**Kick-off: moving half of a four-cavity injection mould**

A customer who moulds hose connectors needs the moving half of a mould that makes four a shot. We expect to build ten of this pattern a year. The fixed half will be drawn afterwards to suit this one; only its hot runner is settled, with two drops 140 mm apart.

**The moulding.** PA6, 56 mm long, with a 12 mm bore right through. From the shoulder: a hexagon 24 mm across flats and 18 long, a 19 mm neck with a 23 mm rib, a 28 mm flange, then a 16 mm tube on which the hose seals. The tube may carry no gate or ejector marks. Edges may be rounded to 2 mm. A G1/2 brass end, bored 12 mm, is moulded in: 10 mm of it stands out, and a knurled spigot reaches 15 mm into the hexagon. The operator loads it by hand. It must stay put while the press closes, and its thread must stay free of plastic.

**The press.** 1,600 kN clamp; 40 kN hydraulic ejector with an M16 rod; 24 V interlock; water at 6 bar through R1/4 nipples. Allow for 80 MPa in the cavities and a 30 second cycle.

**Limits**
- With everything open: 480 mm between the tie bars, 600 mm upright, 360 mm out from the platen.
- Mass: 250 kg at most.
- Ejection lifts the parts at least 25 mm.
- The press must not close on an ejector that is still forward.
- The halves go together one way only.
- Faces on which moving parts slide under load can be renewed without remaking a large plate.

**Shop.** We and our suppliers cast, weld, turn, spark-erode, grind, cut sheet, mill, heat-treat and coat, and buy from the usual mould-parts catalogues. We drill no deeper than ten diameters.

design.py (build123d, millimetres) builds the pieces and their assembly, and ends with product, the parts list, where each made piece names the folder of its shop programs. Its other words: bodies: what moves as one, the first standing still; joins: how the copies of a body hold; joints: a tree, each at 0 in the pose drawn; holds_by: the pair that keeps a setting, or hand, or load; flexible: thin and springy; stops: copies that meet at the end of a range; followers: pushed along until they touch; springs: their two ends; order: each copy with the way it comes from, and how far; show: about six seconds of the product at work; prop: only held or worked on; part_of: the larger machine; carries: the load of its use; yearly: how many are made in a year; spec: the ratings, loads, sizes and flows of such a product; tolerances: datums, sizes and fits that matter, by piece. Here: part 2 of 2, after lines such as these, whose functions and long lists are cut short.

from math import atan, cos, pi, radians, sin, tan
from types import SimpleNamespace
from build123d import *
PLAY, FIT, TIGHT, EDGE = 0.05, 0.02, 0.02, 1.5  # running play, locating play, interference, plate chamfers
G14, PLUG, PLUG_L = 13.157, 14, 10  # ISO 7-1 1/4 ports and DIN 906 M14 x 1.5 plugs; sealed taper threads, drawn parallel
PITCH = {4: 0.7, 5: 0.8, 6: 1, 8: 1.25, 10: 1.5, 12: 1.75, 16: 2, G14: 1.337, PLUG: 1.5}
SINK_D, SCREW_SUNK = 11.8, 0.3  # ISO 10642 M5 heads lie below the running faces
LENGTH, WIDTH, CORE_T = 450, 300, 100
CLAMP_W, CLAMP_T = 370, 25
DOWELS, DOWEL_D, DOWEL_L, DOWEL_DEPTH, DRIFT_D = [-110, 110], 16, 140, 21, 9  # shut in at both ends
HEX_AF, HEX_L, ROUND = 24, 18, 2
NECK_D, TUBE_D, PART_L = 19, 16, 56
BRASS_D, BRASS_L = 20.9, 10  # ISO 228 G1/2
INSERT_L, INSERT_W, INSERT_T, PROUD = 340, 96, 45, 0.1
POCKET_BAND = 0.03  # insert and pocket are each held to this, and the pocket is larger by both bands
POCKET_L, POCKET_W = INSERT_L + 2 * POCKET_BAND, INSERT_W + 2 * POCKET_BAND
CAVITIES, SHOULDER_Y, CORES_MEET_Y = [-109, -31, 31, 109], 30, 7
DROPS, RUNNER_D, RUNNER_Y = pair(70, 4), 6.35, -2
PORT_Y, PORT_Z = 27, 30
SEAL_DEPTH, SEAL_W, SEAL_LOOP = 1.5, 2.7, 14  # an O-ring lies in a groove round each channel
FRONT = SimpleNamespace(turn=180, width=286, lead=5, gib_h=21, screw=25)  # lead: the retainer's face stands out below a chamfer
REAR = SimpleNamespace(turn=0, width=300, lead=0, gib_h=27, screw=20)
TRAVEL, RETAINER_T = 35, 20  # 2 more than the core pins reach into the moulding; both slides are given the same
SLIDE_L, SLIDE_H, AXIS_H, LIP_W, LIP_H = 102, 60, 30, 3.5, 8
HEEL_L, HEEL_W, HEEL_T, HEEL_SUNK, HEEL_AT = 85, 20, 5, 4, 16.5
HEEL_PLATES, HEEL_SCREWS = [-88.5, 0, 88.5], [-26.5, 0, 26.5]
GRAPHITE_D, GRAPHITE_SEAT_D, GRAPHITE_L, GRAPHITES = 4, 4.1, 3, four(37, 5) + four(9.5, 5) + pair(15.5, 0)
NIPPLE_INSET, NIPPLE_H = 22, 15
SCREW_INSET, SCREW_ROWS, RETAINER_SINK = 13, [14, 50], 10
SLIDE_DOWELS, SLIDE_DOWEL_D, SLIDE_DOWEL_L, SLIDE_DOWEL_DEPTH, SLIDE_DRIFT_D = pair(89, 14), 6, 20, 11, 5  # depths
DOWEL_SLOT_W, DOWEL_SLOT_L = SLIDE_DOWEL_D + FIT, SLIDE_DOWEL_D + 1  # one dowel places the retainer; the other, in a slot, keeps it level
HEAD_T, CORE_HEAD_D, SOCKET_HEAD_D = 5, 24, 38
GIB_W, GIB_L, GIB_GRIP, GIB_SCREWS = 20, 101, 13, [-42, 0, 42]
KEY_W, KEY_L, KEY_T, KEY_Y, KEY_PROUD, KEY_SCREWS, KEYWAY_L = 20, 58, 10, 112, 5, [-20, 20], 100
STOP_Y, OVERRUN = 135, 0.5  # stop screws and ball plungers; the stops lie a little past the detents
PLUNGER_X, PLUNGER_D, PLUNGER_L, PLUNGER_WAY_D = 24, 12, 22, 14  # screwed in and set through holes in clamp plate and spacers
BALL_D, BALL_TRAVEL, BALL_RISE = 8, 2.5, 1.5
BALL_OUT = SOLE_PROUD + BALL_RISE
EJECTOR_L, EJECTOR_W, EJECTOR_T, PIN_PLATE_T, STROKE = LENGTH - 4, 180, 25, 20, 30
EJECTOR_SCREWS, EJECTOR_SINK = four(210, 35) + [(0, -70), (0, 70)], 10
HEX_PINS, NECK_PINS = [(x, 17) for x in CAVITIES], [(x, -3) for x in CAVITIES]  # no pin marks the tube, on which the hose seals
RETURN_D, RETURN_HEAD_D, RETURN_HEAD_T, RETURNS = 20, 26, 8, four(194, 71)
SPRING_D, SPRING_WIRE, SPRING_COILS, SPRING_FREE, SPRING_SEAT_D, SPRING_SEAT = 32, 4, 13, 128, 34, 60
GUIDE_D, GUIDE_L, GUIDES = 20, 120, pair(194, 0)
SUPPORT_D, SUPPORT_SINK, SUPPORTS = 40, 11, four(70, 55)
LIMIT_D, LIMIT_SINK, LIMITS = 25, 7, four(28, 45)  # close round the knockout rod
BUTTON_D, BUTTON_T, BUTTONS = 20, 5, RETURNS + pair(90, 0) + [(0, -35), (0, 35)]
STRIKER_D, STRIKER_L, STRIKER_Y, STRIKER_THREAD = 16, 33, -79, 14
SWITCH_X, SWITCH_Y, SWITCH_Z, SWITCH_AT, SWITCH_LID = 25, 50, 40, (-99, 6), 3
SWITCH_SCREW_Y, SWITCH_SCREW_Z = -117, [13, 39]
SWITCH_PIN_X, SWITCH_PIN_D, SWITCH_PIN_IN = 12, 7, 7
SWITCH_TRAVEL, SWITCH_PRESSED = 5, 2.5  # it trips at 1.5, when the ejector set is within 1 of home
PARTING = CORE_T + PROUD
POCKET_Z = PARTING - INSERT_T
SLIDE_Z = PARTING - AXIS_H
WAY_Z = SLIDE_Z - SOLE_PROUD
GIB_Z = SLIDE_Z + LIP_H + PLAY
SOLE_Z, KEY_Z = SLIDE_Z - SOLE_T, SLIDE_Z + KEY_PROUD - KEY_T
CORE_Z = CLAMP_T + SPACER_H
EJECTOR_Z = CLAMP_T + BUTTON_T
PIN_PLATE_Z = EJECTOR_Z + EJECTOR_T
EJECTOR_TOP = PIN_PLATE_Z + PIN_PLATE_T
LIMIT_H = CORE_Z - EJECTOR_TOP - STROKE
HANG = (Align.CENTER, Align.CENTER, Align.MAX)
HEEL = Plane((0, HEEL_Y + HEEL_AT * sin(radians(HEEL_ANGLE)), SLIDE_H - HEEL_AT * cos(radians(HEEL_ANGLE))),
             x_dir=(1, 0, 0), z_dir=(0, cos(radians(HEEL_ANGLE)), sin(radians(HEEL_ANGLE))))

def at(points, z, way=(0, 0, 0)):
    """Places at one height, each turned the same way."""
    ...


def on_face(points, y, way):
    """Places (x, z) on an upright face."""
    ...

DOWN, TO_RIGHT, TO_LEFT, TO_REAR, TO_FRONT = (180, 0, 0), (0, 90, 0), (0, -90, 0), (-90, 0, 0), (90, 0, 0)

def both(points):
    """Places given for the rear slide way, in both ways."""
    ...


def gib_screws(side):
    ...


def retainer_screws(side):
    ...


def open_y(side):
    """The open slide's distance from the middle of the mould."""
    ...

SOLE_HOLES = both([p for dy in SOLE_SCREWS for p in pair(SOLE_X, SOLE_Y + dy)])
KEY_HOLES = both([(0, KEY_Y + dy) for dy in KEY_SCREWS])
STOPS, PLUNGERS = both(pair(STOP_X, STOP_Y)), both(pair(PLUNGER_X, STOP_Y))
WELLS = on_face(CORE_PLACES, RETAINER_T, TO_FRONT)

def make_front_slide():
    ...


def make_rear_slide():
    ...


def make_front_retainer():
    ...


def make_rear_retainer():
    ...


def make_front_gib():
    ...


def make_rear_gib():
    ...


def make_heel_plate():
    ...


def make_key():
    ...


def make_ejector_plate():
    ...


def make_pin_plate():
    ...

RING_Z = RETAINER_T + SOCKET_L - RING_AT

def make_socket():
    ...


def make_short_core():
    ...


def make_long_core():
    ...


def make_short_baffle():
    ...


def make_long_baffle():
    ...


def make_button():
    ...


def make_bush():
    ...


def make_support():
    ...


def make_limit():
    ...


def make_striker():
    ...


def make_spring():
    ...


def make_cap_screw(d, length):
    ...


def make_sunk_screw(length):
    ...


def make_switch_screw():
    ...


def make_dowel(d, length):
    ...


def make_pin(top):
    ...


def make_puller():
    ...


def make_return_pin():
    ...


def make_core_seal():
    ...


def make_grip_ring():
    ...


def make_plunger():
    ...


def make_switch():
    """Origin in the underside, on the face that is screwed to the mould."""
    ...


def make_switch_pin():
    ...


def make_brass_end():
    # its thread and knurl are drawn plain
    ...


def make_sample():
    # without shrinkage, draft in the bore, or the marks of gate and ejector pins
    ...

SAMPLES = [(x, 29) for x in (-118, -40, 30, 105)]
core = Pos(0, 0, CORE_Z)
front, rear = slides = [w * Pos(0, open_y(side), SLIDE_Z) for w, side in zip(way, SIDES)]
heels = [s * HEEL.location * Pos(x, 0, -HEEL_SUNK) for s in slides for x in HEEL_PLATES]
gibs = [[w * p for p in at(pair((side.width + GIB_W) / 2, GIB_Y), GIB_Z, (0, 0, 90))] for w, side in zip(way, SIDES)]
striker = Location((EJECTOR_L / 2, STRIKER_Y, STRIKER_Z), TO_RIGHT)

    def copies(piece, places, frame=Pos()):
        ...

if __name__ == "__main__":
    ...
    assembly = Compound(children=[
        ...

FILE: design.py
        *copies(make_key(), at(both([(0, KEY_Y)]), KEY_Z, (0, 0, 90)), core),  # Centre key
        *copies(make_sunk_screw(12), at(SOLE_HOLES, SLIDE_Z - SCREW_SUNK), core),  # Sole screw
        *copies(make_sunk_screw(16), at(KEY_HOLES, KEY_Z + KEY_T - SCREW_SUNK), core),  # Key screw
        *copies(make_cap_screw(6, 8), at(STOPS, WAY_Z), core),  # Stop screw

        *copies(make_plunger(), at(PLUNGERS, WAY_Z), core),  # Ball plunger
        *copies(Sphere(BALL_D / 2), at(PLUNGERS, WAY_Z + BALL_OUT - BALL_D / 2), core),  # Detent ball
        *copies(make_front_gib(), gibs[0]),  # Front gib
        *copies(make_rear_gib(), gibs[1]),  # Rear gib
        *copies(make_cap_screw(6, 20), at(gib_screws(FRONT) + gib_screws(REAR), GIB_Z + GIB_GRIP), core),  # Gib screw
        front * make_front_slide(),  # Front slide-1
        rear * make_rear_slide(),  # Rear slide-1
        front * make_front_retainer(),  # Front retainer-1
        rear * make_rear_retainer(),  # Rear retainer-1

        *copies(make_cap_screw(8, FRONT.screw), on_face(retainer_screws(FRONT), RETAINER_SINK - FRONT.lead, TO_FRONT), front),  # Front retainer screw
        *copies(make_cap_screw(8, REAR.screw), on_face(retainer_screws(REAR), RETAINER_SINK, TO_FRONT), rear),  # Rear retainer screw
        *copies(make_dowel(SLIDE_DOWEL_D, SLIDE_DOWEL_L), [s * p for s in slides for p in on_face(SLIDE_DOWELS, RETAINER_T + SLIDE_DOWEL_L / 2, TO_FRONT)]),  # Slide dowel
        *copies(make_long_core(), WELLS, front),  # Long core pin
        *copies(make_socket(), WELLS, rear),  # Forming socket
        *copies(make_short_core(), WELLS, rear),  # Short core pin
        *copies(make_grip_ring(), [p * Pos(0, 0, RING_Z) for p in WELLS], rear),  # Grip ring
        *copies(make_long_baffle(), [p * Rot(*TO_LEFT) for p in WELLS], front),  # Long baffle
        *copies(make_short_baffle(), [p * Rot(*TO_LEFT) for p in WELLS], rear),  # Short baffle
        *copies(make_core_seal(), [s * p * Pos(0, 0, -SEAL_DEPTH / 2) for s in slides for p in WELLS]),  # Core seal
        *copies(make_heel_plate(), heels),  # Heel plate
        *copies(make_sunk_screw(12), [h * Pos(x, 0, HEEL_T - SCREW_SUNK) for h in heels for x in HEEL_SCREWS]),  # Heel screw
        *copies(Cylinder(GRAPHITE_D / 2, GRAPHITE_L, align=HANG), [h * p for h in heels for p in at(GRAPHITES, HEEL_T)]),  # Graphite plug
        Pos(0, 0, EJECTOR_Z) * make_ejector_plate(),  # Ejector plate-1
        Pos(0, 0, PIN_PLATE_Z) * make_pin_plate(),  # Pin plate-1
        *copies(make_cap_screw(8, 25), at(EJECTOR_SCREWS, EJECTOR_Z + EJECTOR_SINK, DOWN)),  # Ejector screw

        *copies(make_pin(PARTING - HEX_AF / 2), at(HEX_PINS, PIN_PLATE_Z)),  # Short ejector pin
        *copies(make_pin(PARTING - NECK_D / 2), at(NECK_PINS, PIN_PLATE_Z)),  # Long ejector pin
        *copies(make_puller(), at(DROPS, PIN_PLATE_Z)),  # Runner puller
        *copies(make_return_pin(), at(RETURNS, PIN_PLATE_Z)),  # Return pin
        *copies(make_spring(), at(RETURNS, EJECTOR_TOP)),  # Return spring
        *copies(make_bush(), at(GUIDES, PIN_PLATE_Z)),  # Ejector bush
        *copies(make_dowel(GUIDE_D, GUIDE_L), at(GUIDES, CLAMP_T - DOWEL_DEPTH)),  # Ejector guide
        *copies(make_limit(), at(LIMITS, EJECTOR_TOP)),  # Limit block
        *copies(make_cap_screw(6, 20), at(LIMITS, EJECTOR_TOP + LIMIT_H - LIMIT_SINK)),  # Limit screw
        *copies(make_button(), at(BUTTONS, CLAMP_T)),  # Stop button
        *copies(make_sunk_screw(12), at(BUTTONS, EJECTOR_Z - SCREW_SUNK)),  # Button screw
        *copies(make_support(), at(SUPPORTS, CORE_Z, DOWN)),  # Support pillar
        *copies(make_cap_screw(10, 25), at(SUPPORTS, SUPPORT_SINK, DOWN)),  # Support screw
        striker * make_striker(),  # Striker-1
        striker * Pos(0, 0, STRIKER_L) * make_cap_screw(6, 45),  # Striker screw-1
        Pos(LENGTH / 2, *SWITCH_AT) * make_switch(),  # Limit switch-1
        Pos(LENGTH / 2 + SWITCH_PIN_X, STRIKER_Y, SWITCH_AT[1] + SWITCH_Z - SWITCH_PIN_IN) * make_switch_pin(),  # Switch plunger-1
        *copies(make_switch_screw(), on_face([(LENGTH / 2 + SWITCH_X, z) for z in SWITCH_SCREW_Z], SWITCH_SCREW_Y, TO_RIGHT)),  # Switch screw
        *copies(make_brass_end(), at(SAMPLES, SLIDE_H), rear),  # Brass end
        *copies(make_sample(), at(SAMPLES, SLIDE_H + BRASS_L), rear),  # Sample moulding
    ])


def each(name, first, last=None):
    """Copies 1 to first, or first to last."""
    return [f"{name}-{n}" for n in (range(first, last + 1) if last else range(1, first + 1))]


def made(folder, material, finish="steel"):
    return {"folder": folder, "material": material, "finish": finish}


def screw(name):
    return {"bought": name, "finish": "blackened steel"}


def locked(name):
    """A screw that moves or is shaken at every shot."""
    return screw(f"{name} with locking patch")


def threaded(name, finish, d, pitch, start, end):
    return {"bought": name, "finish": finish, "threads": [{"male": True, "d": d, "pitch": pitch, "from": [0, 0, start], "to": [0, 0, end]}]}


def put(copies, way, travel):
    return {"put": copies, "from": way, "travel": travel}


C45, BRONZE = "steel C45", "phosphor bronze"
P20 = "alloy steel 42CrMo4"
BRASS = "brass C360"
CORE_ALLOY = BRONZE
BALL_PLUNGER = "ball spring plunger M12 x 22, strong, 44 to 90 N, with locking patch"
SWITCH = "enclosed plunger limit switch 24 V 1 A, travel 5, with two lead sockets"
SAMPLE = "sample hose connector from this mould, with its brass end G1/2 moulded in"
UP, BELOW, RIGHT, LEFT, BACK, FORE = [0, 0, 1], [0, 0, -1], [1, 0, 0], [-1, 0, 0], [0, 1, 0], [0, -1, 0]
HEEL_WAY = list(HEEL.z_dir)
RAM = 40000  # newtons of the press's ejector


def slide_steps(name, n, out, baffle, cores, rings=()):
    """Builds slide n (0 front, 1 rear) on the bench; out points away from the insert."""
    inward, normal = [0, -out[1], 0], [0, out[1] * HEEL_WAY[1], HEEL_WAY[2]]
    return [{"put": [f"{name} slide-1"]},
            put([f"Water plug-{2 + 2 * n}"], LEFT if n else RIGHT, 20), put([f"Water plug-{3 + 2 * n}"], RIGHT if n else LEFT, 20),
            put(each("Water nipple", 3 + 2 * n, 4 + 2 * n), out, 20),
            put(each("Heel plate", 1 + 3 * n, 3 + 3 * n), normal, 20),
            put(each("Graphite plug", 1 + 30 * n, 30 + 30 * n), normal, 20),
            put(each("Heel screw", 1 + 9 * n, 9 + 9 * n), normal, 20),
            put(each("Slide dowel", 1 + 2 * n, 2 + 2 * n), inward, 20),
            put(each("Core seal", 1 + 4 * n, 4 + 4 * n), inward, 20), put(each(baffle, 4), inward, 30),
            {"group": f"{name} cores", "steps": [{"put": [f"{name} retainer-1"]}] + [put(each(core, 4), out, 90) for core in cores]
             + [{"put": [ring], "in_place": "opened"} for ring in rings]},
            put([f"@{name} cores"], inward, 80), put(each(f"{name} retainer screw", 6), inward, 40)]


def copies_in(steps):
    return [c for step in steps for c in (copies_in(step["steps"]) if "steps" in step else step["put"]) if c[0] != "@"]


FRONT_STEPS = slide_steps("Front", 0, FORE, "Long baffle", ["Long core pin"])
REAR_STEPS = slide_steps("Rear", 1, BACK, "Short baffle", ["Forming socket", "Short core pin"], each("Grip ring", 4))
EJECTOR_PINS = each("Short ejector pin", 4) + each("Long ejector pin", 4) + each("Runner puller", 2) + each("Return pin", 4)
BALL_SLIDES = ["Rear slide-1"] * 2 + ["Front slide-1"] * 2


def circuit(x, y, z, bore=6):
    """Cooling water, in and out by the nipples at these two places."""
    return {"of": "water", "bar": 6, "bore": bore, "in": [x[0], y[0], z], "out": [x[1], y[1], z]}


def slide_circuit(side, sign):
    x, y = side.width / 2 - NIPPLE_INSET, sign * (open_y(side) + SLIDE_L + 20)
    return circuit((-x, x), (y, y), CORE_Z + SLIDE_Z + NIPPLE_H, bore=3)  # beside a baffle


def close_faces(points, band):
    """Plane faces that are measured, and kept within a band to either side."""
    return {"features": [{"at": point, "place": band} for point in points]}


def four_sides(length, width, z):
    return [[s * length / 2, 0, z] for s in (-1, 1)] + [[CAVITIES[2], s * width / 2, z] for s in (-1, 1)]


CORE_HEAD_FACES = [[0, CORE_HEAD_D / 2 - 1, z] for z in (0, HEAD_T)]
SLOT_FLANKS = [[x, RETAINER_T - SLIDE_DOWEL_DEPTH / 2, z + s * DOWEL_SLOT_W / 2] for x, z in SLIDE_DOWELS[1:] for s in (-1, 1)]


product = {
    "name": "Four-cavity injection mould, moving half with two slides",
    "yearly": 10,
    "part_of": "injection mould",
    "pieces": {
        "Clamp plate": made("clamp_plate", C45), "Front spacer": made("front_spacer", C45), "Rear spacer": made("rear_spacer", C45),
        "Core plate": made("core_plate", P20), "Main insert": made("insert", P20),
        "Guide pillar": made("pillar", "case-hardening steel 16MnCr5"), "Foot": made("foot", C45),
        "Front slide": made("front_slide", P20), "Rear slide": made("rear_slide", P20),
        "Front retainer": made("front_retainer", P20), "Rear retainer": made("rear_retainer", P20),
        "Forming socket": made("socket", "tool steel O1"),
        "Long core pin": made("long_core", CORE_ALLOY, "bronze"), "Short core pin": made("short_core", CORE_ALLOY, "bronze"),
        "Front gib": made("front_gib", BRONZE, "bronze"), "Rear gib": made("rear_gib", BRONZE, "bronze"),
        "Heel plate": made("heel_plate", BRASS, "brass"), "Sole plate": made("sole_plate", BRONZE, "bronze"),
        "Centre key": made("key", BRONZE, "bronze"), "Ejector bush": made("bush", BRONZE, "bronze"),
        "Ejector plate": made("ejector_plate", C45), "Pin plate": made("pin_plate", C45),
        "Limit block": made("limit", C45), "Stop button": made("button", C45), "Support pillar": made("support", C45),
        "Striker": made("striker", C45), "Return spring": made("spring", "spring steel"),
        "Long baffle": made("long_baffle", "brass C260", "brass"), "Short baffle": made("short_baffle", "brass C260", "brass"),
        "Main screw": screw("ISO4762 M12x130"), "Foot screw": screw("ISO4762 M10x50"), "Support screw": locked("ISO4762 M10x25"),
        "Insert screw": locked("ISO4762 M8x50"), "Ejector screw": locked("ISO4762 M8x25"),
        "Front retainer screw": locked("ISO4762 M8x25"), "Rear retainer screw": locked("ISO4762 M8x20"),
        "Gib screw": locked("ISO4762 M6x20"), "Limit screw": locked("ISO4762 M6x20"), "Stop screw": locked("ISO4762 M6x8"),
        "Striker screw": locked("ISO4762 M6x45"), "Switch screw": locked("ISO7380 M4x30"), "Key screw": locked("ISO10642 M5x16"),
        "Sole screw": locked("ISO10642 M5x12"), "Heel screw": locked("ISO10642 M5x12"), "Button screw": locked("ISO10642 M5x12"),
        "Base dowel": {"bought": "ISO2338 16x140"}, "Slide dowel": {"bought": "ISO2338 6x20"},
        "Ejector guide": {"bought": "hardened and ground dowel pin DIN 6325 20 x 120", "finish": "steel"},
        "Water seal": {"bought": "O-ring ISO 3601, 205 x 2", "material": "rubber FKM", "finish": "black rubber"},
        "Core seal": {"bought": "ORING 14x2", "material": "rubber FKM"},
        "Grip ring": {"bought": "round wire snap ring, 12.4 outside, wire 0.8", "material": "stainless spring steel 301", "finish": "steel", "flexible": True},
        "Water plug": threaded("brass pressure plug DIN 906 M14x1.5", "brass", PLUG, PITCH[PLUG], -0.5, -0.5 - PLUG_L),
        "Water nipple": threaded("brass mould coolant nipple R1/4", "brass", G14, PITCH[G14], 0, -9),
        "Ball plunger": threaded(BALL_PLUNGER, "blackened steel", PLUNGER_D, PITCH[PLUNGER_D], 0, -PLUNGER_L), "Detent ball": {"bought": BALL_PLUNGER, "finish": "steel"},
        "Short ejector pin": {"bought": "nitrided ejector pin ISO 6751 5 x 160, cut to length", "finish": "steel"},
        "Long ejector pin": {"bought": "nitrided ejector pin ISO 6751 5 x 250, cut to length", "finish": "steel"},
        "Runner puller": {"bought": "nitrided ejector pin ISO 6751 5 x 250 with Z hook, cut to length", "finish": "steel"},
        "Return pin": {"bought": "hardened ejector pin ISO 6751 20 x 250, cut to length", "finish": "steel"},
        "Graphite plug": {"bought": "graphite lubricant plug 4 x 3", "material": "graphite", "finish": "dark grey plastic"},
        "Limit switch": {"bought": SWITCH, "finish": "#f0e6e0 paint", "grams": 90}, "Switch plunger": {"bought": SWITCH, "finish": "black plastic", "grams": 2},
        "Sample moulding": {"bought": SAMPLE, "prop": True, "material": "PA6", "finish": "black plastic"},
        "Brass end": {"bought": SAMPLE, "prop": True, "material": "brass C360", "finish": "brass"},
    },
    "bodies": {
        "base": ["Core plate-1"],
        "front slide": copies_in(FRONT_STEPS),
        "rear slide": copies_in(REAR_STEPS) + each("Brass end", 4) + each("Sample moulding", 4),  # loose samples, taken off for work
        "ejector": ["Ejector plate-1", "Pin plate-1", "Striker-1", "Striker screw-1"] + EJECTOR_PINS
        + each("Ejector screw", 6) + each("Ejector bush", 2) + each("Limit block", 4) + each("Limit screw", 4),
        "switch plunger": ["Switch plunger-1"],
        **{f"ball {n}": [f"Detent ball-{n}"] for n in range(1, 5)},
    },
    # base and slide dowels are m6 in H7 holes, shut in at both ends: a light drive fit, drawn at nominal size
    "joins": [[c, "Core plate-1", "press"] for c in each("Guide pillar", 4) + each("Base dowel", 4)]
    + [[c, "Clamp plate-1", "press"] for c in each("Ejector guide", 2)]
    + [[f"Slide dowel-{n + 1}", f"{name} slide-1", "press"] for n, name in enumerate(["Front", "Front", "Rear", "Rear"])]
    + [[c, f"Heel plate-{n // len(GRAPHITES) + 1}", "glue"] for n, c in enumerate(each("Graphite plug", 60))]
    + [[c, "Rear slide-1", "rests"] for c in each("Brass end", 4)],
    "joints": [
        {"name": "front slide", "type": "slide", "on": "base", "moves": "front slide", "at": [0, -STOP_Y, CORE_Z + SLIDE_Z], "axis": BACK,
         "range": [-OVERRUN, TRAVEL], "holds_by": ["Detent ball-3", "Front slide-1"]},
        {"name": "rear slide", "type": "slide", "on": "base", "moves": "rear slide", "at": [0, STOP_Y, CORE_Z + SLIDE_Z], "axis": FORE,
         "range": [-OVERRUN, TRAVEL], "holds_by": ["Detent ball-1", "Rear slide-1"]},
        {"name": "eject", "type": "slide", "on": "base", "moves": "ejector", "at": [0, 0, PIN_PLATE_Z], "axis": UP, "range": [0, STROKE]},
        {"name": "switch", "type": "slide", "on": "base", "moves": "switch plunger", "at": [LENGTH / 2 + SWITCH_PIN_X, STRIKER_Y, SWITCH_Z],
         "axis": UP, "range": [SWITCH_PRESSED - SWITCH_TRAVEL, SWITCH_PRESSED]},
        *[{"name": f"detent {n}", "type": "slide", "on": "base", "moves": f"ball {n}", "at": [x, y, CORE_Z + WAY_Z], "axis": UP,
           "range": [-BALL_OUT, BALL_TRAVEL - BALL_OUT]} for n, (x, y) in enumerate(PLUNGERS, 1)],
    ],
    "stops": [
        {"joint": "front slide", "at": -OVERRUN, "between": ["Front slide-1", "Stop screw-3"]},
        {"joint": "front slide", "at": TRAVEL, "between": ["Front retainer-1", "Main insert-1"]},
        {"joint": "rear slide", "at": -OVERRUN, "between": ["Rear slide-1", "Stop screw-1"]},
        {"joint": "rear slide", "at": TRAVEL, "between": ["Rear retainer-1", "Main insert-1"]},
        {"joint": "eject", "at": 0, "between": ["Ejector plate-1", "Stop button-1"]},
        {"joint": "eject", "at": STROKE, "between": ["Limit block-1", "Core plate-1"]},
    ],
    "followers": [{"joint": "switch", "between": ["Switch plunger-1", "Striker-1"], "toward": 1}]
    + [{"joint": f"detent {n}", "between": [f"Detent ball-{n}", slide], "toward": 1} for n, slide in enumerate(BALL_SLIDES, 1)],
    "springs": [{"copy": f"Return spring-{n}", "from": ["ejector", [x, y, EJECTOR_TOP]], "to": ["base", [x, y, CORE_Z + SPRING_SEAT]]}
                for n, (x, y) in enumerate(RETURNS, 1)],
    "order": [
        {"put": ["Core plate-1"]}, put(each("Guide pillar", 4), BELOW, 200),
        {"group": "insert", "steps": [{"put": ["Main insert-1"]}, put(["Water plug-1"], BACK, 20), put(each("Water seal", 2), BELOW, 10)]},
        put(["@insert"], UP, 60), put(each("Insert screw", 4), BELOW, 80),
        put(each("Sole plate", 4) + each("Centre key", 2), UP, 50), put(each("Sole screw", 8) + each("Key screw", 4) + each("Stop screw", 4), UP, 60),
        *[put([f"Ball plunger-{n}", f"Detent ball-{n}"], BELOW, 80) for n in range(1, 5)],
        {"group": "front slide", "steps": FRONT_STEPS}, put(["@front slide"], UP, 80),
        {"group": "rear slide", "steps": REAR_STEPS}, put(["@rear slide"], UP, 80),
        put(each("Front gib", 2) + each("Rear gib", 2), UP, 60), put(each("Gib screw", 12), UP, 60),
        put(each("Return spring", 4), BELOW, 70),
        {"group": "pin plate", "steps": [{"put": ["Pin plate-1"]}, put(each("Ejector bush", 2), BELOW, 30),
                                         put(each("Limit block", 4), UP, 20), put(each("Limit screw", 4), UP, 40)]},
        put(["@pin plate"], BELOW, 40), put(EJECTOR_PINS, BELOW, 180), put(["Ejector plate-1"], BELOW, 20), put(each("Ejector screw", 6), BELOW, 50),
        put(each("Base dowel", 4), BELOW, 30), put(["Front spacer-1", "Rear spacer-1"], BELOW, 130),
        {"group": "clamp plate", "steps": [{"put": ["Clamp plate-1"]}, put(each("Stop button", 8) + each("Ejector guide", 2), UP, 30),
                                           put(each("Button screw", 8), UP, 20), put(each("Support pillar", 4), UP, 20), put(each("Support screw", 4), BELOW, 50)]},
        put(["@clamp plate"], BELOW, 110), put(each("Main screw", 6), BELOW, 150),
        put(each("Water nipple", 2), RIGHT, 20), put(each("Foot", 4), LEFT, 20), put(each("Foot screw", 4), LEFT, 80),
        put(["Limit switch-1", "Switch plunger-1"], RIGHT, 20), put(each("Switch screw", 2), RIGHT, 40),
        put(["Striker-1"], RIGHT, 30), put(["Striker screw-1"], RIGHT, 50),
        *[put([f"Brass end-{n}", f"Sample moulding-{n}"], UP, 20) for n in range(1, 5)],
    ],
    "carries": [{"on": ["Main insert-1"], "newtons": 1600000}],
    "spec": {
        "size": [537, 427, 321], "grams": 218000, "volts": 24,
        "mates": [["Ejector plate-1", "M16"], ["Core plate-1", "M16"]],
        # the press's hydraulic ram, which is no part of the mould, drives the ejector set by the knockout rod
        "work": [{"drive": "eject", "by": "fluid", "out": "eject", "travel": STROKE, "newtons": 5000, "rated": RAM}],
        "loads": [{"joint": "eject", "newtons": RAM}],
        "flows": [circuit([LENGTH / 2 + 20] * 2, (-PORT_Y, PORT_Y), CORE_Z + PORT_Z), slide_circuit(FRONT, -1), slide_circuit(REAR, 1)],
    },
    "tolerances": {
        "Main insert": close_faces(four_sides(INSERT_L, INSERT_W, -INSERT_T / 2), POCKET_BAND),
        "Core plate": close_faces(four_sides(POCKET_L, POCKET_W, (POCKET_Z + KEY_Z) / 2), POCKET_BAND),
        "Long core pin": close_faces(CORE_HEAD_FACES, FIT), "Short core pin": close_faces(CORE_HEAD_FACES, FIT),
        "Front retainer": close_faces(SLOT_FLANKS, FIT), "Rear retainer": close_faces(SLOT_FLANKS, FIT),
    },
    "show": [
        {"move": {"front slide": TRAVEL, "rear slide": TRAVEL}, "seconds": 1.8},
        {"move": {"front slide": 0, "rear slide": 0}, "seconds": 1.8},
        {"move": {"eject": STROKE}, "seconds": 1.2}, {"move": {"eject": 0}, "seconds": 1.2},
    ],
}
